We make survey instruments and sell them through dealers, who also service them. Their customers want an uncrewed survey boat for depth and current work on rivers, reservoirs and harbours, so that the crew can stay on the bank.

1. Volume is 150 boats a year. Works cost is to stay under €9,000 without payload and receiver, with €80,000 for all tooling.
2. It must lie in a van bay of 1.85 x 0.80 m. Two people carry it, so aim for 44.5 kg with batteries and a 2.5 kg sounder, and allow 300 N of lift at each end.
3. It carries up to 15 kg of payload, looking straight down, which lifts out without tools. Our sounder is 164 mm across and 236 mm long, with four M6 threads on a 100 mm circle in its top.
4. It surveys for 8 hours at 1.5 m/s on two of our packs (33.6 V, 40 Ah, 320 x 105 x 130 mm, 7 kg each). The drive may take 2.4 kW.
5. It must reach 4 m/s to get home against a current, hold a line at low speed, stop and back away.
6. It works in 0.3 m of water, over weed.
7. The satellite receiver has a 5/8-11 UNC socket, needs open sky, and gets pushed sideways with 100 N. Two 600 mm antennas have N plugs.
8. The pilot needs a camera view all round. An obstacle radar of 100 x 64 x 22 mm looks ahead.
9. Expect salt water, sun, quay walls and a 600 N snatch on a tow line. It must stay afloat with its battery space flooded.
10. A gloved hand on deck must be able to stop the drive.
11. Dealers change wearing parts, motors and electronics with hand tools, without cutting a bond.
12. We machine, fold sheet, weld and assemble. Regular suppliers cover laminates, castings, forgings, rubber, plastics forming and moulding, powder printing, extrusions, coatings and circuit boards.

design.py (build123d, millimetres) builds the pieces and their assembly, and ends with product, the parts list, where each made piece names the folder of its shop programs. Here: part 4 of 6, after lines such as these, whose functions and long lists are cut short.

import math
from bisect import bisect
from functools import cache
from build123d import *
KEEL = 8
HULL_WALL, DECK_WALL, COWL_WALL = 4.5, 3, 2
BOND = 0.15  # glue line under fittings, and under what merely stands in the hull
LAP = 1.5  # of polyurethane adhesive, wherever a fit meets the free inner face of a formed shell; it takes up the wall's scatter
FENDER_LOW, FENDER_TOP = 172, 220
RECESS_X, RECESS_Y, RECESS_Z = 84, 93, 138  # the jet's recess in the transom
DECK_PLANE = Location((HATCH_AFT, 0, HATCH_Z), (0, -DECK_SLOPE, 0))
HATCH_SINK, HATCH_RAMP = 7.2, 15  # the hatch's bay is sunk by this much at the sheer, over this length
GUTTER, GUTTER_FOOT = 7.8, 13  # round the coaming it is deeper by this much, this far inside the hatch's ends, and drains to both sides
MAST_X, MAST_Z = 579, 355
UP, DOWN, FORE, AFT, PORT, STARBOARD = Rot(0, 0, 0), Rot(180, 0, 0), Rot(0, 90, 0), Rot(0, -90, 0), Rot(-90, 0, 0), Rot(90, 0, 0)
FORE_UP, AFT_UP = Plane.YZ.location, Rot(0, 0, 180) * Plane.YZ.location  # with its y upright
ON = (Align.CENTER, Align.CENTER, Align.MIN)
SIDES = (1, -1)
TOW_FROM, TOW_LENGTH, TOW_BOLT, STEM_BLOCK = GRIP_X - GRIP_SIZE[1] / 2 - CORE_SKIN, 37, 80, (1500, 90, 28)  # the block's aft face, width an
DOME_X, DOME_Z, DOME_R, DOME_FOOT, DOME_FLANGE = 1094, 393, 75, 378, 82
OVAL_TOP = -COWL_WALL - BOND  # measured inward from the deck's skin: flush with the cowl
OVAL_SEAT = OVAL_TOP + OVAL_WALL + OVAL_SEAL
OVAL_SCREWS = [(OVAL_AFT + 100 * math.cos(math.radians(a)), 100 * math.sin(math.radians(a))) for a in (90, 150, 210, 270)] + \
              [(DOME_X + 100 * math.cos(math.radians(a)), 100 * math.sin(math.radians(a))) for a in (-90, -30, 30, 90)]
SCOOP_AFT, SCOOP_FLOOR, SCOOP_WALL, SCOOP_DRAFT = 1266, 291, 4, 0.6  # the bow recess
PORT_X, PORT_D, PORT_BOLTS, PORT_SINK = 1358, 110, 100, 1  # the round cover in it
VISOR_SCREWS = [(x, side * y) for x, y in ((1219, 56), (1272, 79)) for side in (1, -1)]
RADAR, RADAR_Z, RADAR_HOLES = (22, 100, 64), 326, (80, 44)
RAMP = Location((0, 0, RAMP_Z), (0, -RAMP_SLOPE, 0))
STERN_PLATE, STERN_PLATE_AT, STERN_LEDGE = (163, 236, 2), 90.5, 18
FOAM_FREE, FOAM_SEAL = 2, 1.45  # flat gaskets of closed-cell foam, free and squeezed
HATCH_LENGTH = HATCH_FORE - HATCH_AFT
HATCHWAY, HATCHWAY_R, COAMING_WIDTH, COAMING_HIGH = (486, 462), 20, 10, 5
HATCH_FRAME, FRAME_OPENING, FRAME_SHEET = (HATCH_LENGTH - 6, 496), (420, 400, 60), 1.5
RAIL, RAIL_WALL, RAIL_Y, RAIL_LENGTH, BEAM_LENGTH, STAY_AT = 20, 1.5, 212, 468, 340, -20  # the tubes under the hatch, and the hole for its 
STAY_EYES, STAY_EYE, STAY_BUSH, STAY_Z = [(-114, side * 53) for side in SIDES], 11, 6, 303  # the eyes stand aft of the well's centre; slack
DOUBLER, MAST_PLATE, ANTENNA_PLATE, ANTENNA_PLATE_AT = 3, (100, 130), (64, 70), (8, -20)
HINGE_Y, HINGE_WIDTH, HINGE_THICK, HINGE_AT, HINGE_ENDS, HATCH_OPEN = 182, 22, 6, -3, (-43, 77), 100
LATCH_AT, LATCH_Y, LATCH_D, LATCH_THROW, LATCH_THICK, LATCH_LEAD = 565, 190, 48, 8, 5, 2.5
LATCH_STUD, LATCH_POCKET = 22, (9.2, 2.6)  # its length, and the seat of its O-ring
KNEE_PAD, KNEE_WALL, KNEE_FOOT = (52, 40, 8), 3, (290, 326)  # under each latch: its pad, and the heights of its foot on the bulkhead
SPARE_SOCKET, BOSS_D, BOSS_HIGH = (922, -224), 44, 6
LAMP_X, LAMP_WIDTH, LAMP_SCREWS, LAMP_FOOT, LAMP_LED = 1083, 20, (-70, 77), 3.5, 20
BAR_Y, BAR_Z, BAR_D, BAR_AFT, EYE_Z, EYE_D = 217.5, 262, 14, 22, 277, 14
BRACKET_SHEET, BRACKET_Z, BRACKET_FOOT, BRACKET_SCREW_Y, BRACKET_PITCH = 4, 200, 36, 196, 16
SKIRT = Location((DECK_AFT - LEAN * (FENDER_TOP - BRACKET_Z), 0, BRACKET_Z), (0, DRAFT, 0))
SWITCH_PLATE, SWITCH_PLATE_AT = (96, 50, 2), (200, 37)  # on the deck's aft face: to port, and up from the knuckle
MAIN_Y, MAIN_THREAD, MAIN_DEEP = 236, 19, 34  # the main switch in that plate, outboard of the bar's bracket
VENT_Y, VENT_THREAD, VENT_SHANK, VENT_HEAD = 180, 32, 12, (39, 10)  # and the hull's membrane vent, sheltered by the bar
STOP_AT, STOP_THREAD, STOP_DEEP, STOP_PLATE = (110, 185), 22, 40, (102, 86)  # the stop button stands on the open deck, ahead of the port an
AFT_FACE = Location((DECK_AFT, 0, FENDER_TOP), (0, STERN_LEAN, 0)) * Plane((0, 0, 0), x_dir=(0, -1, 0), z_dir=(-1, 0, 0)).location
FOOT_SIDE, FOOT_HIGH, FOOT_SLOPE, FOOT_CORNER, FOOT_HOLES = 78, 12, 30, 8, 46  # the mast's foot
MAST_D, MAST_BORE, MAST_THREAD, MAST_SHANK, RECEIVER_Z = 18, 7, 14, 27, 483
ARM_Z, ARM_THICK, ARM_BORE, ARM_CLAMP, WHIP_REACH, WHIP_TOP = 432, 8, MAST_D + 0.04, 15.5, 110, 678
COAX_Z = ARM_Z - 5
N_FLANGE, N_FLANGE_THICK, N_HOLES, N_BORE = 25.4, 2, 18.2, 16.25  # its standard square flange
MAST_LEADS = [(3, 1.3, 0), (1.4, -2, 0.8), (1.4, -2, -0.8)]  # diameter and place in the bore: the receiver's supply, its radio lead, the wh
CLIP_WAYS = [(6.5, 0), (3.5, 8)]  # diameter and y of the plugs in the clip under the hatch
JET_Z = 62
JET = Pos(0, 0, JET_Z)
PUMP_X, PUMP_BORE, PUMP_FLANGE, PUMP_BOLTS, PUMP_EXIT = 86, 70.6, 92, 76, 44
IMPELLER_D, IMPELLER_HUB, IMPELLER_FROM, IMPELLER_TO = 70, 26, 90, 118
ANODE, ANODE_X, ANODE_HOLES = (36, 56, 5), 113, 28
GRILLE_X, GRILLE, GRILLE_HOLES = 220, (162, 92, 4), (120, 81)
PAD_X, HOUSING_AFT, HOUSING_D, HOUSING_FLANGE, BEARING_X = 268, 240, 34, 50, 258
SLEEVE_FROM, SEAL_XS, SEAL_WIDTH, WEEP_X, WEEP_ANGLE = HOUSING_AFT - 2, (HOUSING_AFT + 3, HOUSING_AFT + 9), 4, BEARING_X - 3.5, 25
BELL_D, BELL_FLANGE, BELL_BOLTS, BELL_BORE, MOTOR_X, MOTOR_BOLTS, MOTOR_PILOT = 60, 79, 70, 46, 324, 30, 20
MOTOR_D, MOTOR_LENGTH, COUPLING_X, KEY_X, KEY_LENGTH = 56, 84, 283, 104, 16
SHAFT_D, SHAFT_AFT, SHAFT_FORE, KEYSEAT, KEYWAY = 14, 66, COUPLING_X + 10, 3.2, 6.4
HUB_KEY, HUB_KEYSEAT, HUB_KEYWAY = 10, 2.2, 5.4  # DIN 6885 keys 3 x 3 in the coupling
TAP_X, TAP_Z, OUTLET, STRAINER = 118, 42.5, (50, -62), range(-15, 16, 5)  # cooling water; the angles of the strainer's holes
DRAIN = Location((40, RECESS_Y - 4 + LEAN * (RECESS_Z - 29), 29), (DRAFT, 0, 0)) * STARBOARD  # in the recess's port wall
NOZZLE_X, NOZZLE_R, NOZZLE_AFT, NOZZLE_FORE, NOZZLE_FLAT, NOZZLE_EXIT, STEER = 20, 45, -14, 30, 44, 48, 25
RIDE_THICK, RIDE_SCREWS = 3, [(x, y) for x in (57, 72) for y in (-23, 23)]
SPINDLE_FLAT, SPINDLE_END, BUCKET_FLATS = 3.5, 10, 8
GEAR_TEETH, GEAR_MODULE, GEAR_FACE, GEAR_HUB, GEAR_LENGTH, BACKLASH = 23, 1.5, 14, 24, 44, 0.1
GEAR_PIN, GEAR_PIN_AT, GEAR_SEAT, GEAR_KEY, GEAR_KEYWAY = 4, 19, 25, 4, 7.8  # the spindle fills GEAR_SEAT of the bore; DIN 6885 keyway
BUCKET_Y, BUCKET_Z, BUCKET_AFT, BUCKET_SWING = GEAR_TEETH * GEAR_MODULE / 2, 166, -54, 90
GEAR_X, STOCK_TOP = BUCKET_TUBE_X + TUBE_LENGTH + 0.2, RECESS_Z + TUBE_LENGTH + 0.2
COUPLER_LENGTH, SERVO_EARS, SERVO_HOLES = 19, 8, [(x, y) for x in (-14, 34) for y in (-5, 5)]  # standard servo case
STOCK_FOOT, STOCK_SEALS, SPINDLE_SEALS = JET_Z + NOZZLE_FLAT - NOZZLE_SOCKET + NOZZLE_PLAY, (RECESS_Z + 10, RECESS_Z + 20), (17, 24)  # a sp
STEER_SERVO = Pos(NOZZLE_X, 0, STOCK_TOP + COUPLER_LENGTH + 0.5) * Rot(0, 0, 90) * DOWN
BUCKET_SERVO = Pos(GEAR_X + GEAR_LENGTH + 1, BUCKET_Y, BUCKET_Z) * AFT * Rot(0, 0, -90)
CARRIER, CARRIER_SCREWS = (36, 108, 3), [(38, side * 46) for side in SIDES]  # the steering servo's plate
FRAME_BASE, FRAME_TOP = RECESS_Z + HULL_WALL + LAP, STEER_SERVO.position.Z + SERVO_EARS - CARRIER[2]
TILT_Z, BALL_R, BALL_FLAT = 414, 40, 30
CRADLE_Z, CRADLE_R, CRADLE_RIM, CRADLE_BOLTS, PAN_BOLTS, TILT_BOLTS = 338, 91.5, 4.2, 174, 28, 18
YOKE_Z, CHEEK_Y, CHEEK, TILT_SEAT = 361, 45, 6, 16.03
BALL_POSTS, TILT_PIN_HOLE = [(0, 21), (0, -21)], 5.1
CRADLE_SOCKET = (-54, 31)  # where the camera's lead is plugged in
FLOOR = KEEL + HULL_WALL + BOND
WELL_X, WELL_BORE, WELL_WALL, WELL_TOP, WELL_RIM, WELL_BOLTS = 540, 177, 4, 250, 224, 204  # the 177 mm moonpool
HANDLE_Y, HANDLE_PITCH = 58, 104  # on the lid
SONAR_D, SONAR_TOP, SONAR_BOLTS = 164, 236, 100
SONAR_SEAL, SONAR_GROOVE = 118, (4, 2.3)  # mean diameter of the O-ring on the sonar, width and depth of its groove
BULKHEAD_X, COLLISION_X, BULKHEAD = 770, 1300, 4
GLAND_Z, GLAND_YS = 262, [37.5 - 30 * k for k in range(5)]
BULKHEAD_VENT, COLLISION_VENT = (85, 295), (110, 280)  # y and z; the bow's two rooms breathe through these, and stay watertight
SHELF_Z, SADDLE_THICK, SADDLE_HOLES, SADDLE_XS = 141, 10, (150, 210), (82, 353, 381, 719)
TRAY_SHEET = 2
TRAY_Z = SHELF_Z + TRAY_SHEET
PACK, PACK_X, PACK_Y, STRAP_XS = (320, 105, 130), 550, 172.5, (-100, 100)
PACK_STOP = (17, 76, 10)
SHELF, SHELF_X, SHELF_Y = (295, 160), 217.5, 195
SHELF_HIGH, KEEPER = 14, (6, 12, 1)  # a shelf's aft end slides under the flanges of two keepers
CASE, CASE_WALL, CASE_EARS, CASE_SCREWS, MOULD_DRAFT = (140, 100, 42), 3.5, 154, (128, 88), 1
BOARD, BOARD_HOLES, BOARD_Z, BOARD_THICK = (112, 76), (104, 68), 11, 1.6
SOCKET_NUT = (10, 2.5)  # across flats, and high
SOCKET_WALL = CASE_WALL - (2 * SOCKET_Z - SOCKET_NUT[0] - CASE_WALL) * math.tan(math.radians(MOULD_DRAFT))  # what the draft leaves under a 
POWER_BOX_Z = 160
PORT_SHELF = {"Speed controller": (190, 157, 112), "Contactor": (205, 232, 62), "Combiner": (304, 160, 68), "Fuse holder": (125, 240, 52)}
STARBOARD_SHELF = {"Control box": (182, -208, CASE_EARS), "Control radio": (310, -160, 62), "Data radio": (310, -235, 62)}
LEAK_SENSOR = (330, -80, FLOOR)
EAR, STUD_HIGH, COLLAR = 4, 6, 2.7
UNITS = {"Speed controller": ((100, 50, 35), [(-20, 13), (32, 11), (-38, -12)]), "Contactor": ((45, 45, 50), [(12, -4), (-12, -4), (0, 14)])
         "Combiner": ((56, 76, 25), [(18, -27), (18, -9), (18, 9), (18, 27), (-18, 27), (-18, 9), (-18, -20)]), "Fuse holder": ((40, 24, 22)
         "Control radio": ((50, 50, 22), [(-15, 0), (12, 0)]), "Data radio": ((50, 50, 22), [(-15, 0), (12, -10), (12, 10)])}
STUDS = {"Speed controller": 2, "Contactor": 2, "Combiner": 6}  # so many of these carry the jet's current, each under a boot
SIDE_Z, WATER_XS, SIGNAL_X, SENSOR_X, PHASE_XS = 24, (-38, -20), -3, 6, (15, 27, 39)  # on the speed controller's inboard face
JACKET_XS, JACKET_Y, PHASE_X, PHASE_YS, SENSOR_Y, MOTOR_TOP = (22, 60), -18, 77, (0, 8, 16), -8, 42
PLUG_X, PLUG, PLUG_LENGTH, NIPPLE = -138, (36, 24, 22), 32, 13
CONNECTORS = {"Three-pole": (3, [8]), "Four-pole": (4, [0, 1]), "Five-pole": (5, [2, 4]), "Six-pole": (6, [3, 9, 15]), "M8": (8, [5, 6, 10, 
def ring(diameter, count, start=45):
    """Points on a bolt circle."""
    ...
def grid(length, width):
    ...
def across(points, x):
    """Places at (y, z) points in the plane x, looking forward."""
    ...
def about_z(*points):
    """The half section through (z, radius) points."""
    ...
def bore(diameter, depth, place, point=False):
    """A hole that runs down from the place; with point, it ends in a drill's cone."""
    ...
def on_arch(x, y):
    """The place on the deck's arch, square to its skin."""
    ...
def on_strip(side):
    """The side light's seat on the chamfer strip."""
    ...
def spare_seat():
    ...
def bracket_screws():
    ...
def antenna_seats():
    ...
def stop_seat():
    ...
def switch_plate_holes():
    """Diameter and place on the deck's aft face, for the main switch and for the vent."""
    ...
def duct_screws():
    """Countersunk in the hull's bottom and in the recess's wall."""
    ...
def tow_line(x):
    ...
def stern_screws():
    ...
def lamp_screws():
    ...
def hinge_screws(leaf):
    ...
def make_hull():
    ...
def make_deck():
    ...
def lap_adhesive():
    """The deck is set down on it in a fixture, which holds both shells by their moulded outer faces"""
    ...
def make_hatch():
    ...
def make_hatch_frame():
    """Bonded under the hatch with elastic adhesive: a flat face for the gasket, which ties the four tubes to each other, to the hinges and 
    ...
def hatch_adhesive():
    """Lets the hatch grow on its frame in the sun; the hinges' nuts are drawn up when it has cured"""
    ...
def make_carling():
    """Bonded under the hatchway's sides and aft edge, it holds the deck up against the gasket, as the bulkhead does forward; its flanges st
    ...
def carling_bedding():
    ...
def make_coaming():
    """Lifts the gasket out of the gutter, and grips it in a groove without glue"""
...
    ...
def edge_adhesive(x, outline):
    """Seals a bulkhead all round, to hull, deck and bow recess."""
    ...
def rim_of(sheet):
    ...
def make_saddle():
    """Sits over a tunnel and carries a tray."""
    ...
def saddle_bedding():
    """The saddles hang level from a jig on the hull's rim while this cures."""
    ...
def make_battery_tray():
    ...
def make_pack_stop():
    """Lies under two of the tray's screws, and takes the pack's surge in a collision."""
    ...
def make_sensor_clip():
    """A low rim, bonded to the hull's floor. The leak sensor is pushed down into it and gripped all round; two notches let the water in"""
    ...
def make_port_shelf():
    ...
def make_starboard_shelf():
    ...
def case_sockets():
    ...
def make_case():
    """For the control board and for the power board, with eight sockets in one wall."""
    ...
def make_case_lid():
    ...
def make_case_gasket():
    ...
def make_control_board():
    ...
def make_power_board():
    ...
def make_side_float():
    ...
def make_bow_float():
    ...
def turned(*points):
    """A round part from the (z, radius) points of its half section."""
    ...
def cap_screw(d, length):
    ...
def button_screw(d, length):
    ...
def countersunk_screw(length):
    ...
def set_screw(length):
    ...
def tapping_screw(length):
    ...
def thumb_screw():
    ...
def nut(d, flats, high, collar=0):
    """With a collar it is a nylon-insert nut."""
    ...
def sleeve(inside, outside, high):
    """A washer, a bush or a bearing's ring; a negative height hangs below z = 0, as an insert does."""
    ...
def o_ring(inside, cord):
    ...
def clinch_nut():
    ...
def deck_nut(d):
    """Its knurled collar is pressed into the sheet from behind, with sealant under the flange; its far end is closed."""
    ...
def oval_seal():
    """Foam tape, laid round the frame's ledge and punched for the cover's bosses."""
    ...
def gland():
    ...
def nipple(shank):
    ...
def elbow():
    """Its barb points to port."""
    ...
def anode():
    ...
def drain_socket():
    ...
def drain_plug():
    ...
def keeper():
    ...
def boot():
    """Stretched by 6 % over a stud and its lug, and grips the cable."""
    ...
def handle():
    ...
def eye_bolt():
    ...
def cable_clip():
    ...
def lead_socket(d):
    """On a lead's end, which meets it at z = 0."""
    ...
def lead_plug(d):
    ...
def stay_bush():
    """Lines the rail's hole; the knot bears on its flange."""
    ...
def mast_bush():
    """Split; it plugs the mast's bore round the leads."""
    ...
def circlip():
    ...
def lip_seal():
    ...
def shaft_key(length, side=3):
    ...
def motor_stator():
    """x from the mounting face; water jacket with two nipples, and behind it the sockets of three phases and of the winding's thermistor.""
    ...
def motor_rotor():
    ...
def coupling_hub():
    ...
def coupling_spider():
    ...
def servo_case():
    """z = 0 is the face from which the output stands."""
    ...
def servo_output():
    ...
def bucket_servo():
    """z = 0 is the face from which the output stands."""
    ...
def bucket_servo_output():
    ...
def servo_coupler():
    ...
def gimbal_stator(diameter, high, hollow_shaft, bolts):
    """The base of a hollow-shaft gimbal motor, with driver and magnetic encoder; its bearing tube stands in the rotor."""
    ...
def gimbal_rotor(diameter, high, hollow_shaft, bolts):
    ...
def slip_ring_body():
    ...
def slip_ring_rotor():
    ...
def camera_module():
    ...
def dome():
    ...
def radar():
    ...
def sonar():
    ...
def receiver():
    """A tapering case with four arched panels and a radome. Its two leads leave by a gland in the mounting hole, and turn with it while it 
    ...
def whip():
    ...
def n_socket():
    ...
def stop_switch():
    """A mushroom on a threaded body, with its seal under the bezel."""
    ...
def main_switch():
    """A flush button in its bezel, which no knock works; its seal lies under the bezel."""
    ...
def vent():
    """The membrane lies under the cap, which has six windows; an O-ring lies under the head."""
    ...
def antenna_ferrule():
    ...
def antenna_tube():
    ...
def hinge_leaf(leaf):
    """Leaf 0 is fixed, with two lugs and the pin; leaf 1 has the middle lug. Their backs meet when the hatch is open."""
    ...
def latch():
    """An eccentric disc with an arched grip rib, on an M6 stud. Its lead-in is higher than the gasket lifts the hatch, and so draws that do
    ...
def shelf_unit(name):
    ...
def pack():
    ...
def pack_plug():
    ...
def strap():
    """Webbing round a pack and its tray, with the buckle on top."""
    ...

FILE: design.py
@cache
def m8_socket(kind):
    with BuildPart() as part:
        revolve(about_z((-9, 0), (-9, 4), (0, 4), (0, 5.5), (2, 5.5), (2, 4), (10, 4), (10, 0)), Axis.Z)
        add([bore(0.8, 4, Pos(x, y, 10)) for x, y in ring(5, CONNECTORS[kind][0])], mode=Mode.SUBTRACT)
    return part.part


@cache
def m8_plug():
    """It is wired on after its lead has been drawn through glands and holes; the lead runs through it to the socket's contacts."""
    return turned((2, 4), (2, 5), (12, 5), (12, 4.5), (24, 4.5), (PLUG_LENGTH, 3.8), (PLUG_LENGTH, 3.1), (10.5, 3.1), (10.5, 4))


def leak_sensor():
    with BuildPart() as part:
        Box(30, 20, 10, align=ON)
        fillet(part.edges().filter_by(Axis.Z), 3)
    return part.part


# ---- Helpers for the description ----
def xyz(vector):
    return [round(v, 3) for v in Vector(vector)]


def spot(place, x=0.0, y=0.0, z=0.0):
    return (place * Pos(x, y, z)).position


def axis_of(place):
    return xyz(Plane(place).z_dir)


def copies(name, *numbers):
    """The copies with these numbers."""
    return [f"{name}-{k}" for k in numbers or [1]]


def run(body, d, *corners):
    """Points and directions of a cable along straights, joined by bends of a little over three diameters."""
    points = [Vector(c) for c in corners]
    marks = [(points[0], points[1] - points[0])]
    for a, b, c in zip(points, points[1:], points[2:]):
        before, after = (b - a).normalized(), (c - b).normalized()
        back = 3.3 * d * math.tan(math.radians(before.get_angle(after)) / 2)
        marks += [(b - before * back, before), (b + after * back, after)]
    return [[body, xyz(p), xyz(way.normalized())] for p, way in [*marks, (points[-1], points[-1] - points[-2])]]


def cable(d, finish, *corners, body="hull"):
    return {"d": d, "finish": finish, "through": run(body, d, *corners)}


def over(start, z, end, *between):
    """Corners from one upright terminal to another, by way of the height z."""
    return [start, *((p[0], p[1], z) for p in map(tuple, (start, *between, end))), end]


def made(folder, material, finish, **more):
    return {"folder": folder, "material": material, "finish": finish, **more}


def bought(name, finish, material, grams, **more):
    return {"bought": name, "finish": finish, "material": material, "grams": grams, **more}


def thread(d, pitch, start, end, male=False):
    return {"male": male, "d": d, "pitch": pitch, "from": xyz(start), "to": xyz(end)}


def put(names, way=(0, 0, 1), travel=400):
    return {"put": names, "from": xyz(way), "travel": travel}


if __name__ == "__main__":
    # ---- Where things stand ----
    JET_FORE, CAMERA, BALL = JET * FORE_UP, Pos(DOME_X, 0, 0), Pos(DOME_X, 0, TILT_Z)
    MOTOR, NOZZLE = Pos(MOTOR_X, 0, JET_Z), Pos(NOZZLE_X, 0, JET_Z)
    STOCK = Plane((NOZZLE_X, 0, 0), x_dir=(0, 0, 1), z_dir=(0, 1, 0)).location
    SPINDLES = [Pos(0, side * BUCKET_Y, BUCKET_Z) for side in SIDES]
    HINGES = [DECK_PLANE * Pos(0, side * HINGE_Y) for side in SIDES]

    BRACKETS = [SKIRT * Pos(0, side * BAR_Y) for side in SIDES]
    FOOT_TOP, ARM, WHIP = Pos(MAST_X, 0, MAST_Z + FOOT_HIGH), Pos(MAST_X, 0, ARM_Z), Pos(MAST_X - WHIP_REACH, 0, ARM_Z + ARM_THICK)
    PAN, TILT = CAMERA * Pos(0, 0, CRADLE_Z), BALL * Pos(0, CHEEK_Y, 0) * STARBOARD
    PAN_MOTOR, TILT_MOTOR = (45, YOKE_Z - CRADLE_Z, 13, PAN_BOLTS), (30, CHEEK_Y - BALL_FLAT, 6, TILT_BOLTS)
    WELL, BOW_PORT = Pos(WELL_X, 0, WELL_TOP), Pos(PORT_X, 0, SCOOP_FLOOR - PORT_SINK)
    RADAR_AT = Location((SCOOP_AFT, 0, SCOOP_FLOOR), (0, -SCOOP_DRAFT, 0)) * Pos(0, 0, RADAR_Z - SCOOP_FLOOR)
    PACKS = [Pos(PACK_X, side * PACK_Y, TRAY_Z) for side in SIDES]
    AT = {name: Pos(x, y, TRAY_Z) for name, (x, y, _) in {**PORT_SHELF, **STARBOARD_SHELF}.items()}
    CASES = [AT["Control box"], Plane((BULKHEAD_X, 0, POWER_BOX_Z), x_dir=(0, -1, 0), z_dir=(-1, 0, 0)).location]
    UNIT_HOLES = [Pos(x + end * pitch / 2, y) for x, y, pitch in [*PORT_SHELF.values(), *STARBOARD_SHELF.values()] for end in SIDES]
    SADDLES = [Pos(x, 0, 0) * way for x in SADDLE_XS for way in (FORE_UP, AFT_UP)]
    SADDLE_TOPS = [Pos(x, side * y, SHELF_Z) for x in SADDLE_XS for side in SIDES for y in SADDLE_HOLES]
    OVALS, VISORS = [on_arch(*p) for p in OVAL_SCREWS], [on_arch(*p) for p in VISOR_SCREWS]
    SOCKETS, STOP = antenna_seats(), stop_seat()
    MAIN, OUTER_VENT = (p * Pos(0, 0, BOND + SWITCH_PLATE[2]) for _, p in switch_plate_holes())
    INNER_VENTS = [Pos(BULKHEAD_X + BULKHEAD, *BULKHEAD_VENT) * FORE, Pos(COLLISION_X + BULKHEAD, *COLLISION_VENT) * FORE]
    PANEL = SWITCH_PLATE[2] + BOND + DECK_WALL
    N_SEATS = [*SOCKETS[:2], SOCKETS[2] * Pos(0, 0, BOSS_HIGH + BOND)]
    LEAVES = [[DECK_PLANE * p for p in hinge_screws(leaf)] for leaf in (0, 1)]
    LATCHES = [DECK_PLANE * Pos(LATCH_AT, side * LATCH_Y) for side in SIDES]
    GRILLE_FEET = [Pos(GRILLE_X + x, y, KEEL) * DOWN for x, y in grid(*GRILLE_HOLES)]
    RIDE_FEET = [Pos(x, y, KEEL) * DOWN for x, y in RIDE_SCREWS]
    PUMP_FACE = [JET * p * DOWN for p in across(grid(PUMP_BOLTS, PUMP_BOLTS), PUMP_X)]
    BELL_FACE = [JET * p for p in across(ring(BELL_BOLTS, 4), PAD_X)]
    POWER_EARS = [CASES[1] * Pos(side * CASE_EARS / 2, 0) for side in SIDES]
    BULKHEAD_NUTS = across(bulkhead_nuts(), BULKHEAD_X + BULKHEAD + BOND)
    HATCH_MIDDLE, FRAME_UNDER = DECK_PLANE * Pos(HATCH_LENGTH / 2, 0), DECK_WALL + LAP + FRAME_SHEET
    CARLING = HATCH_MIDDLE * Pos(0, 0, -HATCH_SINK - GUTTER - DECK_WALL - LAP)
    UNDER_HATCH, COAMING = HATCH_MIDDLE * Pos(0, 0, -FRAME_UNDER - BOND - RAIL / 2), HATCH_MIDDLE * Pos(0, 0, BOND - HATCH_SINK - GUTTER)
    RAILS, BEAMS = [UNDER_HATCH * Pos(0, side * RAIL_Y) for side in SIDES], [UNDER_HATCH * Pos(end * (RAIL_LENGTH - RAIL) / 2, 0) for end in SIDES]
    CLIP, MAST_END = BEAMS[1] * Pos(0, 0, -RAIL / 2), Pos(MAST_X, 0, MAST_Z + FOOT_HIGH - MAST_SHANK)
    NIPPLES = [JET * Pos(TAP_X, 0, TAP_Z + 8.2), Pos(*OUTLET, RECESS_Z + HULL_WALL + 1.2)]
    BARBS = [NIPPLES[0] * Pos(0, NIPPLE + 2, 6) * PORT, NIPPLES[1] * Pos(0, 0, NIPPLE), *(MOTOR * Pos(x, JACKET_Y, MOTOR_TOP) for x in JACKET_XS),
             *(AT["Speed controller"] * Pos(x, -UNITS["Speed controller"][0][1] / 2 - 10, SIDE_Z) * STARBOARD for x in WATER_XS)]
    M8 = [*(case * p for case in CASES for p in case_sockets()), PAN * Pos(*CRADLE_SOCKET, -3) * DOWN]
    STUD_UNITS = [name for name, count in STUDS.items() for _ in range(count)]
    LEADS = [CLIP * Pos(-18, y, -6) * FORE for _, y in CLIP_WAYS]

    def raised(places, z):
        return [p * Pos(0, 0, z) for p in places]

    def beneath(places, z):
        return [p * Pos(0, 0, -z) * DOWN for p in places]

    # Small parts, each put in against its own z. Every thread in metal that has no nylon insert is set with threadlocker
    SEATS = {
        "Duct screw": duct_screws(),
        "Grille screw": GRILLE_FEET,
        "Anode screw": [Pos(ANODE_X, side * ANODE_HOLES / 2, KEEL) * DOWN for side in SIDES],
        "Stator insert": raised(RIDE_FEET, -RIDE_THICK),
        "Stator washer": raised(PUMP_FACE, 8),
        "Stator screw": raised(PUMP_FACE, 9),
        "Ride screw": RIDE_FEET,
        "Pivot screw": [Pos(NOZZLE_X, 0, KEEL) * DOWN],
        "Bell screw": raised(BELL_FACE, 8),
        "Motor screw": [JET * p * DOWN for p in across(ring(MOTOR_BOLTS, 4), MOTOR_X - 6)],
        "Hub screw": [JET * Pos(COUPLING_X + x, 0, HUB_KEYSEAT + 9) for x in (5, 25)],
        "Nipple": NIPPLES[:1],
        "Outlet": NIPPLES[1:],
        "Outlet seal": beneath(NIPPLES[1:], -0.3),
        "Outlet nut": beneath(NIPPLES[1:], HULL_WALL + 1.2),
        "Hose end": BARBS,
        "Hose clip": raised(BARBS, -4.3),
        "Drain socket": [DRAIN],
        "Drain seal": raised([DRAIN], 2),
        "Drain plug": raised([DRAIN], 3.2),
        "Spindle tube": spindle_tubes(),
        "Frame insert": frame_inserts(),
        "Coupler screw": [STOCK * Pos(STOCK_TOP + 5.5, 0, SPINDLE_FLAT + 4)],
        "Gear pin": [p * Pos(GEAR_X + GEAR_PIN_AT, 0, GEAR_HUB / 2) for p in SPINDLES],
        "Servo screw": [STEER_SERVO * Pos(x, y, -SERVO_EARS - 2.5) * DOWN for x, y in SERVO_HOLES],
        "Frame screw": raised(frame_inserts(), CARRIER[2]),
        "Bucket washer": [p * Pos(BUCKET_AFT, 0, 0) * AFT for p in SPINDLES],
        "Bucket screw": [p * Pos(BUCKET_AFT - 1.25, 0, 0) * AFT for p in SPINDLES],
        "Block insert": raised(bracket_screws(), -10.6),
        "Bracket screw": raised(bracket_screws(), BRACKET_SHEET),
        "Bar screw": [p * Pos(-BAR_AFT, side * BRACKET_SHEET, BAR_Z - BRACKET_Z) * way for p, side, way in zip(BRACKETS, SIDES, (PORT, STARBOARD))],
        "Stem insert": [tow_line(STEM_BLOCK[0]) * DOWN],
        "Tow bolt": [tow_line(TOW_FROM + TOW_LENGTH)],
        "Rim insert": [WELL * Pos(x, y) for x, y in ring(WELL_BOLTS, 4)],
        "Handle screw": [WELL * Pos(x, y, 13) for x, y in grid(HANDLE_PITCH, 2 * HANDLE_Y)],
        "Thumb screw": [WELL * Pos(x, y, 8) for x, y in ring(WELL_BOLTS, 4)],
        "Sonar screw": [WELL * Pos(x, y, 8) for x, y in ring(SONAR_BOLTS, 4)],
        "Saddle insert": SADDLE_TOPS,
        "Keeper": SADDLE_TOPS[:4],
        "Keeper screw": raised(SADDLE_TOPS[:4], TRAY_SHEET + 0.2 + KEEPER[2]),
        "Tray screw": raised(SADDLE_TOPS[4:8], TRAY_SHEET),
        "Pack stop": [Pos(x, side * sum(SADDLE_HOLES) / 2, TRAY_Z) for x in SADDLE_XS[2:] for side in SIDES],
        "Stop screw": raised(SADDLE_TOPS[8:], TRAY_SHEET + PACK_STOP[2]),
        "Clinch nut": beneath(UNIT_HOLES, -SHELF_Z),
        "Unit screw": raised(UNIT_HOLES, TRAY_Z + EAR),
        "Terminal boot": [AT[name] * Pos(x, y, UNITS[name][0][2]) for name, count in STUDS.items() for x, y in UNITS[name][1][:count]],
        "Power box screw": raised(POWER_EARS, EAR),
        "Bulkhead nut": BULKHEAD_NUTS,
        "Eye bolt": [WELL * Pos(x, y) for x, y in STAY_EYES],
        "Eye nut": beneath([WELL * Pos(x, y) for x, y in STAY_EYES], 10),
        "Board screw": [case * Pos(x, y, BOARD_Z + BOARD_THICK) for case in CASES for x, y in grid(*BOARD_HOLES)],
        "Lid screw": [case * Pos(x, y, CASE[2] + FOAM_SEAL + 3) for case in CASES for x, y in grid(*CASE_SCREWS)],
        **{f"{kind} {part}": [M8[k] for k in places] for kind, (_, places) in CONNECTORS.items() for part in ("socket", "plug")},
        "Socket nut": [*beneath(M8[:16], SOCKET_WALL), PAN * Pos(*CRADLE_SOCKET)],
        "Gland": [Pos(BULKHEAD_X + BULKHEAD, y, GLAND_Z) * FORE for y in GLAND_YS],
        "Gland nut": [Pos(BULKHEAD_X, y, GLAND_Z) * AFT for y in GLAND_YS],
        "Deck nut": beneath(stern_screws() + lamp_screws() + VISORS, DECK_WALL + BOND),
        "Stern screw": raised(stern_screws(), FOAM_SEAL + STERN_PLATE[2]),
        "Lamp screw": raised(lamp_screws(), LAMP_FOOT + FOAM_SEAL),
        "Ledge insert": raised(OVALS, -OVAL_SEAT),
        "Oval screw": raised(OVALS, -OVAL_TOP),
        "Visor screw": raised(VISORS, 2 * COWL_WALL),
        "Scoop insert": [BOW_PORT * Pos(x, y) for x, y in ring(PORT_BOLTS, 4)],
        "Cover screw": [BOW_PORT * Pos(x, y, 2) for x, y in ring(PORT_BOLTS, 4)],
        "Radar screw": [RADAR_AT * Pos(0, y, z) * AFT * Pos(0, 0, wall) for y, z in grid(*RADAR_HOLES) for wall in [SCOOP_WALL - 2 * math.tan(math.radians(SCOOP_DRAFT)) * (RADAR_Z + z - SCOOP_FLOOR)]],
        "N socket": N_SEATS,
        "N screw": [p * Pos(x, y, N_FLANGE_THICK) for p in N_SEATS for x, y in grid(N_HOLES, N_HOLES)],
        "N nut": [p * Pos(x, y, -DECK_WALL - under) * DOWN for p, under in zip(SOCKETS, (DOUBLER, DOUBLER, 0.05)) for x, y in grid(N_HOLES, N_HOLES)],
        "Stop switch": [STOP],
        "Switch nut": beneath([STOP], DECK_WALL + DOUBLER),
        "Main switch": [MAIN],
        "Main switch nut": beneath([MAIN], PANEL),
        "Vent": [OUTER_VENT, *INNER_VENTS],
        "Vent nut": [*beneath([OUTER_VENT], PANEL), *beneath(INNER_VENTS, BULKHEAD)],
        "Hinge screw": raised(LEAVES[0], HINGE_THICK),
        "Hinge bolt": raised(LEAVES[1], HINGE_THICK),
        "Hinge washer": beneath(LEAVES[1], FRAME_UNDER),
        "Hinge nut": beneath(LEAVES[1], FRAME_UNDER + 0.8),
        "Hinge deck nut": beneath(LEAVES[0], DECK_WALL + BOND),
        "Latch": LATCHES,
        "Latch seal": raised(LATCHES, -DECK_WALL - BOND - LATCH_POCKET[1] / 2),
        "Latch washer": beneath(LATCHES, DECK_WALL + BOND + KNEE_PAD[2]),
        "Latch nut": beneath(LATCHES, DECK_WALL + BOND + KNEE_PAD[2] + 1.6),
        "Foot screw": beneath([Pos(MAST_X + x, y, MAST_Z) for x, y in grid(FOOT_HOLES, FOOT_HOLES)], DECK_WALL + DOUBLER),
        "Mast nut": beneath([Pos(MAST_X, 0, MAST_Z)], DECK_WALL + DOUBLER),
        "Clamp screw": [ARM * Pos(ARM_CLAMP, 11, ARM_THICK / 2) * PORT],
        "Whip nut": beneath([WHIP], ARM_THICK),
        "Stay bush": [p * Pos(STAY_AT, side * RAIL / 2, 0) * out for p, side, out in zip(RAILS, SIDES, (PORT, STARBOARD))],
        "Oval insert": [CAMERA * Pos(x, y, DOME_FOOT) * DOWN for x, y in ring(CRADLE_BOLTS, 6, 30)],
        "Cradle screw": [CAMERA * Pos(x, y, DOME_FOOT - CRADLE_RIM) * DOWN for x, y in ring(CRADLE_BOLTS, 6, 30)],
        "Pan screw": [PAN * Pos(x, y, -3) * DOWN for x, y in ring(PAN_BOLTS, 4)],
        "Yoke screw": [CAMERA * Pos(x, y, YOKE_Z + 4) for x, y in ring(PAN_BOLTS, 4)],
        "Cheek screw": [TILT * Pos(x, y, -CHEEK) * DOWN for x, y in ring(TILT_BOLTS, 4)],
        "Tilt screw": [TILT * Pos(x, y, CHEEK_Y - BALL_FLAT + 4) for x, y in ring(TILT_BOLTS, 4)],
        "Ball screw": [BALL * STARBOARD * Pos(x, y, 4) for x, y in BALL_POSTS],
    }

    gear, spindle_, tube, saddle, case, lid, gasket = make_gear(), make_bucket_spindle(), make_spindle_tube(), make_saddle(), make_case(), make_case_lid(), make_case_gasket()
    lens, lens_gasket, backing, battery_tray, side_float = make_lens(), make_lens_gasket(), make_backing_block(), make_battery_tray(), make_side_float()
    rail, beam, guide, pack_stop = make_hatch_rail(), make_hatch_beam(), make_cable_guide(), make_pack_stop()
    bulkhead, collision_bulkhead, saddle_bed, knee = make_bulkhead(), make_collision_bulkhead(), saddle_bedding(), make_latch_knee()
    assembly = Compound(children=[
        Pos(0, 0, 0) * make_hull(),  # Hull-1
        Pos(0, 0, 0) * make_deck(),  # Deck-1
        Pos(0, 0, 0) * lap_adhesive(),  # Lap adhesive-1
        Pos(0, 0, 0) * make_fender(),  # Fender-1
        Pos(0, 0, 0) * make_grip_core(),  # Grip core-1
        tow_line(TOW_FROM) * make_tow_pin(),  # Tow pin-1
        Pos(0, 0, 0) * make_stem_block(),  # Stem block-1
        Pos(0, 0, 0) * make_cowl(),  # Cowl-1
        Pos(0, 0, 0) * make_oval_cover(),  # Oval cover-1
        Pos(0, 0, 0) * make_oval_frame(),  # Oval frame-1
        Pos(0, 0, 0) * oval_seal(),  # Oval seal-1
        Pos(0, 0, 0) * make_visor(),  # Visor-1
        Pos(0, 0, 0) * make_scoop(),  # Scoop-1
        BOW_PORT * make_round_cover(),  # Round cover-1
        BOW_PORT * Pos(0, 0, -0.75) * o_ring(85, 2),  # Cover seal-1
        RADAR_AT * FORE_UP * make_radar_gasket(),  # Radar gasket-1
        RADAR_AT * Pos(FOAM_SEAL, 0, 0) * radar(),  # Radar-1
        RAMP * Pos(STERN_PLATE_AT, 0) * make_stern_gasket(),  # Stern gasket-1
        RAMP * Pos(STERN_PLATE_AT, 0, FOAM_SEAL) * make_stern_plate(),  # Stern plate-1
        *[on_strip(side) * lens_gasket for side in SIDES],  # Lens gasket
        on_strip(1) * Pos(0, 0, FOAM_SEAL) * lens,  # Port lens-1
        on_strip(-1) * Pos(0, 0, FOAM_SEAL) * lens,  # Starboard lens-1
        *[on_strip(side) * Pos(LAMP_LED, 0, FOAM_SEAL + 1) * turned((0, 0), (0, 5), (8, 5), (8, 0)) for side in SIDES],  # Lamp
        spare_seat() * Pos(0, 0, BOND) * make_socket_boss(),  # Socket boss-1
        AFT_FACE * Pos(-SWITCH_PLATE_AT[0], SWITCH_PLATE_AT[1], BOND) * make_switch_plate(),  # Switch plate-1
        STOP * stop_switch(),  # Stop switch-1
        MAIN * main_switch(),  # Main switch-1
        *[p * vent() for p in SEATS["Vent"]],  # Vent
        SOCKETS[0] * Pos(0, 0, -DECK_WALL - DOUBLER) * make_stop_plate(),  # Stop plate-1
        SOCKETS[1] * Pos(0, 0, -DECK_WALL) * DOWN * make_antenna_plate(),  # Antenna plate-1
        SOCKETS[0] * antenna_ferrule(),  # Control antenna ferrule-1
        SOCKETS[0] * antenna_tube(),  # Control antenna tube-1
        SOCKETS[1] * antenna_ferrule(),  # Data antenna ferrule-1
        SOCKETS[1] * antenna_tube(),  # Data antenna tube-1
        BRACKETS[0] * make_port_bracket(),  # Port bracket-1
        BRACKETS[1] * make_starboard_bracket(),  # Starboard bracket-1
        SKIRT * Pos(-BAR_AFT, 0, BAR_Z - BRACKET_Z) * PORT * make_stern_bar(),  # Stern bar-1
        *[SKIRT * Pos(0, side * BRACKET_SCREW_Y) * backing for side in SIDES],  # Backing block
        *[Pos(0, side * LATCH_Y, 0) * knee for side in SIDES],  # Latch knee
        *[Pos(0, side * LATCH_Y, 0) * knee_adhesive() for side in SIDES],  # Knee adhesive

        Pos(0, 0, 0) * make_hatch(),  # Hatch-1
        HATCH_MIDDLE * Pos(0, 0, -FRAME_UNDER) * make_hatch_frame(),  # Hatch frame-1
        HATCH_MIDDLE * Pos(0, 0, -DECK_WALL - LAP) * hatch_adhesive(),  # Hatch adhesive-1
        CARLING * make_carling(),  # Carling-1
        CARLING * carling_bedding(),  # Carling bedding-1
        COAMING * make_coaming(),  # Coaming-1
        COAMING * Pos(0, 0, COAMING_HIGH) * make_hatch_gasket(),  # Hatch gasket-1
        *[p * rail for p in RAILS],  # Hatch rail
        *[p * stay_bush() for p in SEATS["Stay bush"]],  # Stay bush
        *[p * Rot(0, 0, 90) * beam for p in BEAMS],  # Hatch beam
        CLIP * cable_clip(),  # Cable clip-1
        LEADS[0] * lead_socket(CLIP_WAYS[0][0]),  # Receiver socket-1
        LEADS[0] * lead_plug(CLIP_WAYS[0][0]),  # Receiver plug-1
        LEADS[1] * lead_socket(CLIP_WAYS[1][0]),  # Whip socket-1
        LEADS[1] * lead_plug(CLIP_WAYS[1][0]),  # Whip plug-1
        *[p * hinge_leaf(0) for p in HINGES],  # Deck leaf
        *[p * hinge_leaf(1) for p in HINGES],  # Hatch leaf
        Pos(MAST_X, 0, MAST_Z) * make_mast_foot(),  # Mast foot-1
        Pos(MAST_X, 0, MAST_Z - DECK_WALL - DOUBLER) * make_mast_plate(),  # Mast plate-1
        MAST_END * mast_bush(),  # Mast bush-1
        FOOT_TOP * make_mast(),  # Mast-1
        Pos(MAST_X - MAST_BORE / 2, 0, COAX_Z) * AFT * sleeve(1.4, 5, 6),  # Mast grommet-1
        ARM * make_whip_arm(),  # Whip arm-1
        WHIP * whip(),  # Whip-1
        Pos(MAST_X, 0, RECEIVER_Z) * receiver(),  # Receiver-1

        JET * make_duct(),  # Duct-1
        Pos(0, 0, 0) * duct_bedding(),  # Duct bedding-1
        Pos(ANODE_X, 0, KEEL) * DOWN * anode(),  # Anode-1
        Pos(GRILLE_X, 0, KEEL) * DOWN * make_grille(),  # Grille-1
        JET * make_wear_ring(),  # Wear ring-1
        JET * make_stator(),  # Stator-1
        Pos(SHAFT_AFT + 0.5, 0, 0) * JET_FORE * sleeve(6, 8, 10),  # Tail bush-1
        JET * make_shaft(),  # Shaft-1
        Pos(SLEEVE_FROM, 0, 0) * JET_FORE * make_seal_sleeve(),  # Seal sleeve-1
        JET * Pos(KEY_X, 0, KEYSEAT) * shaft_key(KEY_LENGTH),  # Key-1
        JET * Pos(COUPLING_X + HUB_KEY / 2, 0, HUB_KEYSEAT) * shaft_key(HUB_KEY),  # Hub key-1
        JET * Pos(KEY_X, 0, 0) * FORE * Rot(0, 0, 180) * make_impeller(),  # Impeller-1
        JET * Pos(IMPELLER_FROM, 0, 0) * AFT * sleeve(8.4, 16, 1.6),  # Impeller washer-1
        JET * Pos(IMPELLER_FROM - 1.6, 0, 0) * AFT * nut(8, 13, 6.8, 2.4),  # Impeller nut-1
        JET * make_bearing_housing(),  # Bearing housing-1
        Pos(HOUSING_AFT + 7.3, 0, 0) * JET_FORE * o_ring(31, 2),  # Housing seal-1
        *[Pos(x, 0, 0) * JET_FORE * lip_seal() for x in SEAL_XS],  # Lip seal
        Pos(SEAL_XS[0] + SEAL_WIDTH, 0, 0) * JET_FORE * sleeve(18, 21.9, SEAL_XS[1] - SEAL_XS[0] - SEAL_WIDTH),  # Seal spacer-1
        *[Pos(BEARING_X + x, 0, 0) * JET_FORE * sleeve(15.7, 26, 8) for x in (0, 8)],  # Bearing outer
        *[Pos(BEARING_X + x, 0, 0) * JET_FORE * sleeve(10, 15.1, 8) for x in (0, 8)],  # Bearing inner
        Pos(BEARING_X + 16, 0, 0) * JET_FORE * circlip(),  # Circlip-1
        Pos(BEARING_X + 16, 0, 0) * JET_FORE * sleeve(10.1, 14, 1),  # Shim-1
        Pos(BEARING_X + 17, 0, 0) * JET_FORE * nut(10, 16, 5),  # Bearing nut-1
        *[Pos(COUPLING_X + x, 0, JET_Z) * way * coupling_hub() for x, way in ((0, FORE_UP), (30, AFT_UP))],  # Coupling hub
        Pos(COUPLING_X + 10, 0, 0) * JET_FORE * coupling_spider(),  # Spider-1
        JET * make_motor_bell(),  # Motor bell-1
        MOTOR * motor_stator(),  # Motor stator-1
        MOTOR * motor_rotor(),  # Motor rotor-1

        Pos(0, 0, KEEL) * DOWN * make_ride_plate(),  # Ride plate-1
        Pos(NOZZLE_X, 0, KEEL + RIDE_THICK) * make_pivot(),  # Pivot-1
        NOZZLE * make_nozzle(),  # Nozzle-1
        NOZZLE * STARBOARD * make_nozzle_fin(),  # Nozzle fin-1
        STOCK * make_stock(),  # Stock-1
        Pos(0, 0, 0) * make_steering_frame(),  # Steering frame-1
        Pos(0, 0, 0) * frame_bedding(),  # Frame bedding-1
        Pos(0, 0, FRAME_TOP) * make_servo_carrier(),  # Servo carrier-1
        *[p * tube for p in SEATS["Spindle tube"]],  # Spindle tube
        *[p * Pos(x, 0, 0) * FORE * o_ring(9.5, 1.5) for p, seals in zip((STOCK, *SPINDLES), (STOCK_SEALS, SPINDLE_SEALS, SPINDLE_SEALS)) for x in seals],  # Spindle seal
        *[p * spindle_ for p in SPINDLES],  # Bucket spindle
        *[p * Pos(GEAR_X, 0, 0) * FORE_UP * gear for p in SPINDLES],  # Gear
        SPINDLES[0] * make_port_bucket(),  # Port bucket-1

        SPINDLES[1] * make_starboard_bucket(),  # Starboard bucket-1
        Pos(NOZZLE_X, 0, STOCK_TOP) * servo_coupler(),  # Coupler-1
        STEER_SERVO * servo_case(),  # Servo-1
        STEER_SERVO * Rot(0, 0, 90) * servo_output(),  # Servo output-1
        BUCKET_SERVO * bucket_servo(),  # Bucket servo-1
        BUCKET_SERVO * bucket_servo_output(),  # Bucket servo output-1

        CAMERA * Pos(0, 0, DOME_FOOT) * dome(),  # Dome-1
        CAMERA * Pos(0, 0, DOME_FOOT + 0.75) * o_ring(154, 2),  # Dome seal-1
        PAN * make_cradle(),  # Cradle-1
        PAN * gimbal_stator(*PAN_MOTOR),  # Pan stator-1
        PAN * gimbal_rotor(*PAN_MOTOR),  # Pan rotor-1
        PAN * Pos(0, 0, -3) * slip_ring_body(),  # Slip ring-1
        PAN * Pos(0, 0, -3) * slip_ring_rotor(),  # Slip ring rotor-1
        CAMERA * Pos(0, 0, YOKE_Z) * make_yoke(),  # Yoke-1
        TILT * gimbal_stator(*TILT_MOTOR),  # Tilt stator-1
        TILT * gimbal_rotor(*TILT_MOTOR),  # Tilt rotor-1
        BALL * PORT * make_port_ball(),  # Port ball-1
        BALL * STARBOARD * make_starboard_ball(),  # Starboard ball-1
        BALL * camera_module(),  # Camera-1
        BALL * STARBOARD * Pos(0, 0, CHEEK_Y + 1) * sleeve(9.1, 16, 5),  # Tilt bearing outer-1
        BALL * STARBOARD * Pos(0, 0, CHEEK_Y + 1) * sleeve(5, 8.5, 5),  # Tilt bearing inner-1
        BALL * STARBOARD * Pos(0, 0, CHEEK_Y - 14) * turned((0, 0), (0, 2), (0.5, 2.5), (19.5, 2.5), (20, 2), (20, 0)),  # Tilt pin-1

        Pos(WELL_X, 0, FLOOR) * make_well_tube(),  # Well tube-1
        Pos(WELL_X, 0, FLOOR) * make_well_collar(),  # Well collar-1
        WELL * Pos(0, 0, -10) * make_well_rim(),  # Well rim-1
        WELL * make_sonar_mount(),  # Sonar mount-1
        *[WELL * Pos(0, side * HANDLE_Y, 8) * handle() for side in SIDES],  # Handle
        WELL * Pos(0, 0, -7) * o_ring(174, 3),  # Well seal-1
        Pos(WELL_X, 0, SONAR_TOP + SONAR_GROOVE[1] / 2) * o_ring(SONAR_SEAL - 3, 3),  # Sonar seal-1
        Pos(WELL_X, 0, 0) * sonar(),  # Sonar-1
        *[Pos(WELL_X, 0, 0) * way * guide for way in (FORE_UP, AFT_UP)],  # Cable guide
        Pos(BULKHEAD_X, 0, 0) * FORE_UP * bulkhead,  # Bulkhead-1
        Pos(0, 0, 0) * edge_adhesive(BULKHEAD_X, rim_of(bulkhead)),  # Bulkhead adhesive-1
        Pos(COLLISION_X, 0, 0) * FORE_UP * collision_bulkhead,  # Collision bulkhead-1
        Pos(0, 0, 0) * edge_adhesive(COLLISION_X, rim_of(collision_bulkhead)),  # Collision adhesive-1
        *[Pos(BULKHEAD_X + BULKHEAD + BOND, side * 185, SHELF_Z) * side_float for side in SIDES],  # Side float
        Pos(COLLISION_X + BULKHEAD + BOND, 0, FENDER_LOW) * make_bow_float(),  # Bow float-1
        *[p * saddle for p in SADDLES],  # Saddle
        *[p * saddle_bed for p in SADDLES],  # Saddle bedding
        *[p * Pos(0, 0, -TRAY_SHEET) * Rot(0, 0, turn) * battery_tray for p, turn in zip(PACKS, (0, 180))],  # Battery tray
        *[p * pack_stop for p in SEATS["Pack stop"]],  # Pack stop
        *[p * pack() for p in PACKS],  # Pack
        *[p * Pos(PLUG_X, 0, PACK[2]) * pack_plug() for p in PACKS],  # Pack plug
        *[p * Pos(x, 0, -TRAY_SHEET) * strap() for p in PACKS for x in STRAP_XS],  # Strap
        Pos(SHELF_X, SHELF_Y, SHELF_Z) * make_port_shelf(),  # Port shelf-1
        Pos(SHELF_X, -SHELF_Y, SHELF_Z) * make_starboard_shelf(),  # Starboard shelf-1
        AT["Speed controller"] * shelf_unit("Speed controller"),  # Speed controller-1
        AT["Contactor"] * shelf_unit("Contactor"),  # Contactor-1
        AT["Combiner"] * shelf_unit("Combiner"),  # Combiner-1
        AT["Fuse holder"] * shelf_unit("Fuse holder"),  # Fuse holder-1
        AT["Control radio"] * shelf_unit("Control radio"),  # Control radio-1
        AT["Data radio"] * shelf_unit("Data radio"),  # Data radio-1
        Pos(*LEAK_SENSOR) * make_sensor_clip(),  # Sensor clip-1
        Pos(*LEAK_SENSOR) * leak_sensor(),  # Leak sensor-1
        *[p * case for p in CASES],  # Case
        *[p * Pos(0, 0, CASE[2]) * gasket for p in CASES],  # Case gasket
        *[p * Pos(0, 0, CASE[2] + FOAM_SEAL) * lid for p in CASES],  # Case lid
        CASES[0] * Pos(0, 0, BOARD_Z) * make_control_board(),  # Control board-1
        CASES[1] * Pos(0, 0, BOARD_Z) * make_power_board(),  # Power board-1

        *[p * countersunk_screw(12) for p in SEATS["Duct screw"]],  # Duct screw
        *[p * countersunk_screw(10) for p in SEATS["Grille screw"]],  # Grille screw
        *[p * countersunk_screw(10) for p in SEATS["Anode screw"]],  # Anode screw
        *[p * sleeve(4, 5, -6) for p in SEATS["Stator insert"]],  # Stator insert
        *[p * sleeve(5.3, 10, 1) for p in SEATS["Stator washer"]],  # Stator washer
        *[p * cap_screw(5, 16) for p in SEATS["Stator screw"]],  # Stator screw
        *[p * countersunk_screw(10) for p in SEATS["Ride screw"]],  # Ride screw
        *[p * countersunk_screw(12) for p in SEATS["Pivot screw"]],  # Pivot screw
        *[p * cap_screw(5, 16) for p in SEATS["Bell screw"]],  # Bell screw
        *[p * cap_screw(4, 12) for p in SEATS["Motor screw"]],  # Motor screw
        *[p * set_screw(6) for p in SEATS["Hub screw"]],  # Hub screw
        *[p * elbow() for p in SEATS["Nipple"]],  # Nipple
        *[p * nipple(12) for p in SEATS["Outlet"]],  # Outlet
        *[p * sleeve(6, 10, 1.5) for p in SEATS["Outlet seal"]],  # Outlet seal
        *[p * nut(6, 10, 5.2) for p in SEATS["Outlet nut"]],  # Outlet nut
        *[p * sleeve(4.4, 7, -9.5) for p in SEATS["Hose end"]],  # Hose end
        *[p * sleeve(7, 8.2, -5) for p in SEATS["Hose clip"]],  # Hose clip
        *[p * drain_socket() for p in SEATS["Drain socket"]],  # Drain socket
        *[p * sleeve(12, 18, 1.5) for p in SEATS["Drain seal"]],  # Drain seal
        *[p * drain_plug() for p in SEATS["Drain plug"]],  # Drain plug
        *[p * sleeve(4, 5, -8) for p in SEATS["Frame insert"]],  # Frame insert
        *[p * set_screw(4) for p in SEATS["Coupler screw"]],  # Coupler screw
        *[p * sleeve(2.4, GEAR_PIN, -GEAR_HUB) for p in SEATS["Gear pin"]],  # Gear pin
        *[p * cap_screw(3, 6) for p in SEATS["Servo screw"]],  # Servo screw
        *[p * cap_screw(4, 10) for p in SEATS["Frame screw"]],  # Frame screw
        *[p * sleeve(4.3, 20, 1.25) for p in SEATS["Bucket washer"]],  # Bucket washer
        *[p * button_screw(4, 10) for p in SEATS["Bucket screw"]],  # Bucket screw
        *[p * sleeve(5, 6, -8) for p in SEATS["Block insert"]],  # Block insert
        *[p * button_screw(5, 25) for p in SEATS["Bracket screw"]],  # Bracket screw
        *[p * button_screw(5, 12) for p in SEATS["Bar screw"]],  # Bar screw
        *[p * sleeve(8, 9, -13) for p in SEATS["Stem insert"]],  # Stem insert
        *[p * cap_screw(8, TOW_BOLT) for p in SEATS["Tow bolt"]],  # Tow bolt
        *[p * sleeve(5, 6, -8) for p in SEATS["Rim insert"]],  # Rim insert
        *[p * cap_screw(5, 16) for p in SEATS["Handle screw"]],  # Handle screw
        *[p * thumb_screw() for p in SEATS["Thumb screw"]],  # Thumb screw
        *[p * cap_screw(6, 30) for p in SEATS["Sonar screw"]],  # Sonar screw
        *[p * sleeve(4, 5, -6) for p in SEATS["Saddle insert"]],  # Saddle insert
        *[p * keeper() for p in SEATS["Keeper"]],  # Keeper
        *[p * cap_screw(4, 10) for p in SEATS["Keeper screw"]],  # Keeper screw
        *[p * cap_screw(4, 8) for p in SEATS["Tray screw"]],  # Tray screw
        *[p * cap_screw(4, 20) for p in SEATS["Stop screw"]],  # Stop screw
        *[p * clinch_nut() for p in SEATS["Clinch nut"]],  # Clinch nut
        *[p * cap_screw(4, 8) for p in SEATS["Unit screw"]],  # Unit screw
        *[p * boot() for p in SEATS["Terminal boot"]],  # Terminal boot
        *[p * cap_screw(4, 12) for p in SEATS["Power box screw"]],  # Power box screw
        *[p * deck_nut(4) for p in SEATS["Bulkhead nut"]],  # Bulkhead nut
        *[p * eye_bolt() for p in SEATS["Eye bolt"]],  # Eye bolt
        *[p * nut(4, 7, 3.2, 1.8) for p in SEATS["Eye nut"]],  # Eye nut
        *[p * tapping_screw(9.5) for p in SEATS["Board screw"]],  # Board screw
        *[p * tapping_screw(13) for p in SEATS["Lid screw"]],  # Lid screw
        *[p * m8_socket("Three-pole") for p in SEATS["Three-pole socket"]],  # Three-pole socket
        *[p * m8_socket("Four-pole") for p in SEATS["Four-pole socket"]],  # Four-pole socket
        *[p * m8_socket("Five-pole") for p in SEATS["Five-pole socket"]],  # Five-pole socket
        *[p * m8_socket("Six-pole") for p in SEATS["Six-pole socket"]],  # Six-pole socket
        *[p * m8_socket("M8") for p in SEATS["M8 socket"]],  # M8 socket
        *[p * m8_socket("Twelve-pole") for p in SEATS["Twelve-pole socket"]],  # Twelve-pole socket
        *[p * nut(8, *SOCKET_NUT) for p in SEATS["Socket nut"]],  # Socket nut
        *[p * m8_plug() for p in SEATS["Three-pole plug"]],  # Three-pole plug
        *[p * m8_plug() for p in SEATS["Four-pole plug"]],  # Four-pole plug
        *[p * m8_plug() for p in SEATS["Five-pole plug"]],  # Five-pole plug
        *[p * m8_plug() for p in SEATS["Six-pole plug"]],  # Six-pole plug
        *[p * m8_plug() for p in SEATS["M8 plug"]],  # M8 plug
        *[p * m8_plug() for p in SEATS["Twelve-pole plug"]],  # Twelve-pole plug
        *[p * gland() for p in SEATS["Gland"]],  # Gland
        *[p * nut(12, 15, 3) for p in SEATS["Gland nut"]],  # Gland nut
        *[p * deck_nut(3) for p in SEATS["Deck nut"]],  # Deck nut
        *[p * deck_nut(4) for p in SEATS["Hinge deck nut"]],  # Hinge deck nut
        *[p * button_screw(3, 12) for p in SEATS["Stern screw"]],  # Stern screw
        *[p * button_screw(3, 12) for p in SEATS["Lamp screw"]],  # Lamp screw
        *[p * sleeve(3, 4, -6) for p in SEATS["Ledge insert"]],  # Ledge insert
        *[p * button_screw(3, 12) for p in SEATS["Oval screw"]],  # Oval screw
        *[p * button_screw(3, 12) for p in SEATS["Visor screw"]],  # Visor screw
        *[p * sleeve(3, 4, -4) for p in SEATS["Scoop insert"]],  # Scoop insert
        *[p * button_screw(3, 6) for p in SEATS["Cover screw"]],  # Cover screw
        *[p * cap_screw(4, 10) for p in SEATS["Radar screw"]],  # Radar screw
        *[p * n_socket() for p in SEATS["N socket"]],  # N socket
        *[p * button_screw(3, 16) for p in SEATS["N screw"]],  # N screw
        *[p * nut(3, 5.5, 2.4, 1.6) for p in SEATS["N nut"]],  # N nut
        *[p * nut(STOP_THREAD, 27, 4) for p in SEATS["Switch nut"]],  # Switch nut
        *[p * nut(MAIN_THREAD, 22, 3) for p in SEATS["Main switch nut"]],  # Main switch nut
        *[p * nut(VENT_THREAD, 36, 5) for p in SEATS["Vent nut"]],  # Vent nut
        *[p * countersunk_screw(16) for p in SEATS["Hinge screw"]],  # Hinge screw
        *[p * countersunk_screw(20) for p in SEATS["Hinge bolt"]],  # Hinge bolt
        *[p * sleeve(4.3, 9, 0.8) for p in SEATS["Hinge washer"]],  # Hinge washer
        *[p * nut(4, 7, 3.2, 1.8) for p in SEATS["Hinge nut"]],  # Hinge nut
        *[p * latch() for p in SEATS["Latch"]],  # Latch
        *[p * o_ring(6, 2) for p in SEATS["Latch seal"]],  # Latch seal
        *[p * sleeve(6.4, 12, 1.6) for p in SEATS["Latch washer"]],  # Latch washer
        *[p * nut(6, 10, 5.2, 1.8) for p in SEATS["Latch nut"]],  # Latch nut
        *[p * cap_screw(4, 12) for p in SEATS["Foot screw"]],  # Foot screw
        *[p * nut(MAST_THREAD, 21, 7) for p in SEATS["Mast nut"]],  # Mast nut
        *[p * cap_screw(4, 20) for p in SEATS["Clamp screw"]],  # Clamp screw
        *[p * nut(6, 10, 3) for p in SEATS["Whip nut"]],  # Whip nut
        *[p * sleeve(3, 4, -4) for p in SEATS["Oval insert"]],  # Oval insert
        *[p * cap_screw(3, 8) for p in SEATS["Cradle screw"]],  # Cradle screw
        *[p * cap_screw(3, 8) for p in SEATS["Pan screw"]],  # Pan screw
        *[p * cap_screw(3, 8) for p in SEATS["Yoke screw"]],  # Yoke screw
        *[p * button_screw(3, 10) for p in SEATS["Cheek screw"]],  # Cheek screw
        *[p * cap_screw(3, 8) for p in SEATS["Tilt screw"]],  # Tilt screw
        *[p * tapping_screw(13) for p in SEATS["Ball screw"]],  # Ball screw
    ])

    def every(*names):
        return [f"{name}-{k + 1}" for name in names for k in range(len(SEATS[name]))]

    def fit(name, *numbers, travel=40):
        """Steps that put these small parts in along their own axes; those that point alike go together."""
        ways = {}
        for k in numbers or range(1, len(SEATS[name]) + 1):
            ways.setdefault(tuple(axis_of(SEATS[name][k - 1])), []).append(f"{name}-{k}")
        return [put(names, way, travel) for way, names in ways.items()]

    def terminal(name, k):
        (_, _, high), places = UNITS[name]
        return spot(AT[name], *places[k], high + STUD_HIGH)

    def pack_lead(side, y):
        return PACK_X + PLUG_X - PLUG[0] / 2, side * PACK_Y + y, LEAD_Z

    def level(point):
        """Above the point, where the packs' leads run."""
        return point.X, point.Y, LEAD_Z

    def inboard(x, out=10):
        return spot(AT["Speed controller"], x, -UNITS["Speed controller"][0][1] / 2 - out, SIDE_Z)

    def plug(k, out=0):
        """The contacts of a box's socket, or a point that far behind its plug."""
        return spot(M8[k], z=PLUG_LENGTH + out if out else 10)

    def forward(k, *onward):
        """From a socket of the power box, through the gland ahead of it."""
        x, y, _ = plug(k)
        return [plug(k), (x, y, GLAND_Z), (BULKHEAD_X + 70, y, GLAND_Z), *onward]

    def stay(k):
        """A cord from the well's eye to the hatch's rail, folded forward over the lid; it is taut when the hatch is open."""
        side, eye, hole = SIDES[k], spot(SEATS["Eye bolt"][k], z=STAY_EYE + 5), spot(RAILS[k], STAY_AT)
        taut = (HINGE_PIN + (hole - HINGE_PIN).rotate(Axis.Y, -HATCH_OPEN) - eye).length
        fold, inside = (eye.X + hole.X + taut - (STAY_Z - eye.Z) - abs(hole.Y - eye.Y)) / 2, side * (RAIL_Y - 60)
        return {"d": 3, "finish": "white fabric", "through": [
            *run("hull", 3, eye, (eye.X, eye.Y, STAY_Z), (fold, eye.Y, STAY_Z), (fold, inside, STAY_Z), (fold - 15, inside, STAY_Z + 3)),
            *run("hatch", 3, (hole.X + 20, inside, hole.Z - 3), (hole.X, inside, hole.Z), hole + Vector(0, side * (RAIL / 2 + 1.5)))]}

    def stop_lead(y):
        """Up into the stop switch's back."""
        return [spot(STOP, 0, y, -STOP_DEEP - 30), spot(STOP, 0, y, -STOP_DEEP)]

    def main_lead(y):
        """Into the main switch's back."""
        return [spot(MAIN, -y, 0, -MAIN_DEEP - 45), spot(MAIN, -y, 0, -MAIN_DEEP)]

    def mast_lead(k, z):
        """Out of the mast's foot, and aft under the hatch at this height."""
        _, x, y = MAST_LEADS[k]
        return [(MAST_X + x, y, MAST_Z), (MAST_X + x, y, z), (400, 8 * k, z)]

    def connectors(part, places):
        """Steps that put in the sockets or the plugs at these places."""
        return [step for kind, (_, own) in CONNECTORS.items() for numbers in [[n + 1 for n, k in enumerate(own) if k in places]] if numbers for step in fit(f"{kind} {part}", *numbers)]

    def under_deck(*steps):
        """The same steps, by way of the hatchway."""
        return [{"put": step["put"], "path": [xyz(Vector(step["from"]) * step["travel"]), [0, 0, 60], [170, 0, 0], [0, 0, 300]]} for step in steps]

    def bedded(name, adhesive, *steps):
        """A piece with its bead of adhesive."""
        return {"group": name, "steps": [{"put": [f"{name}-1"]}, *steps, {"put": [f"{adhesive}-1"], "in_place": "poured"}]}
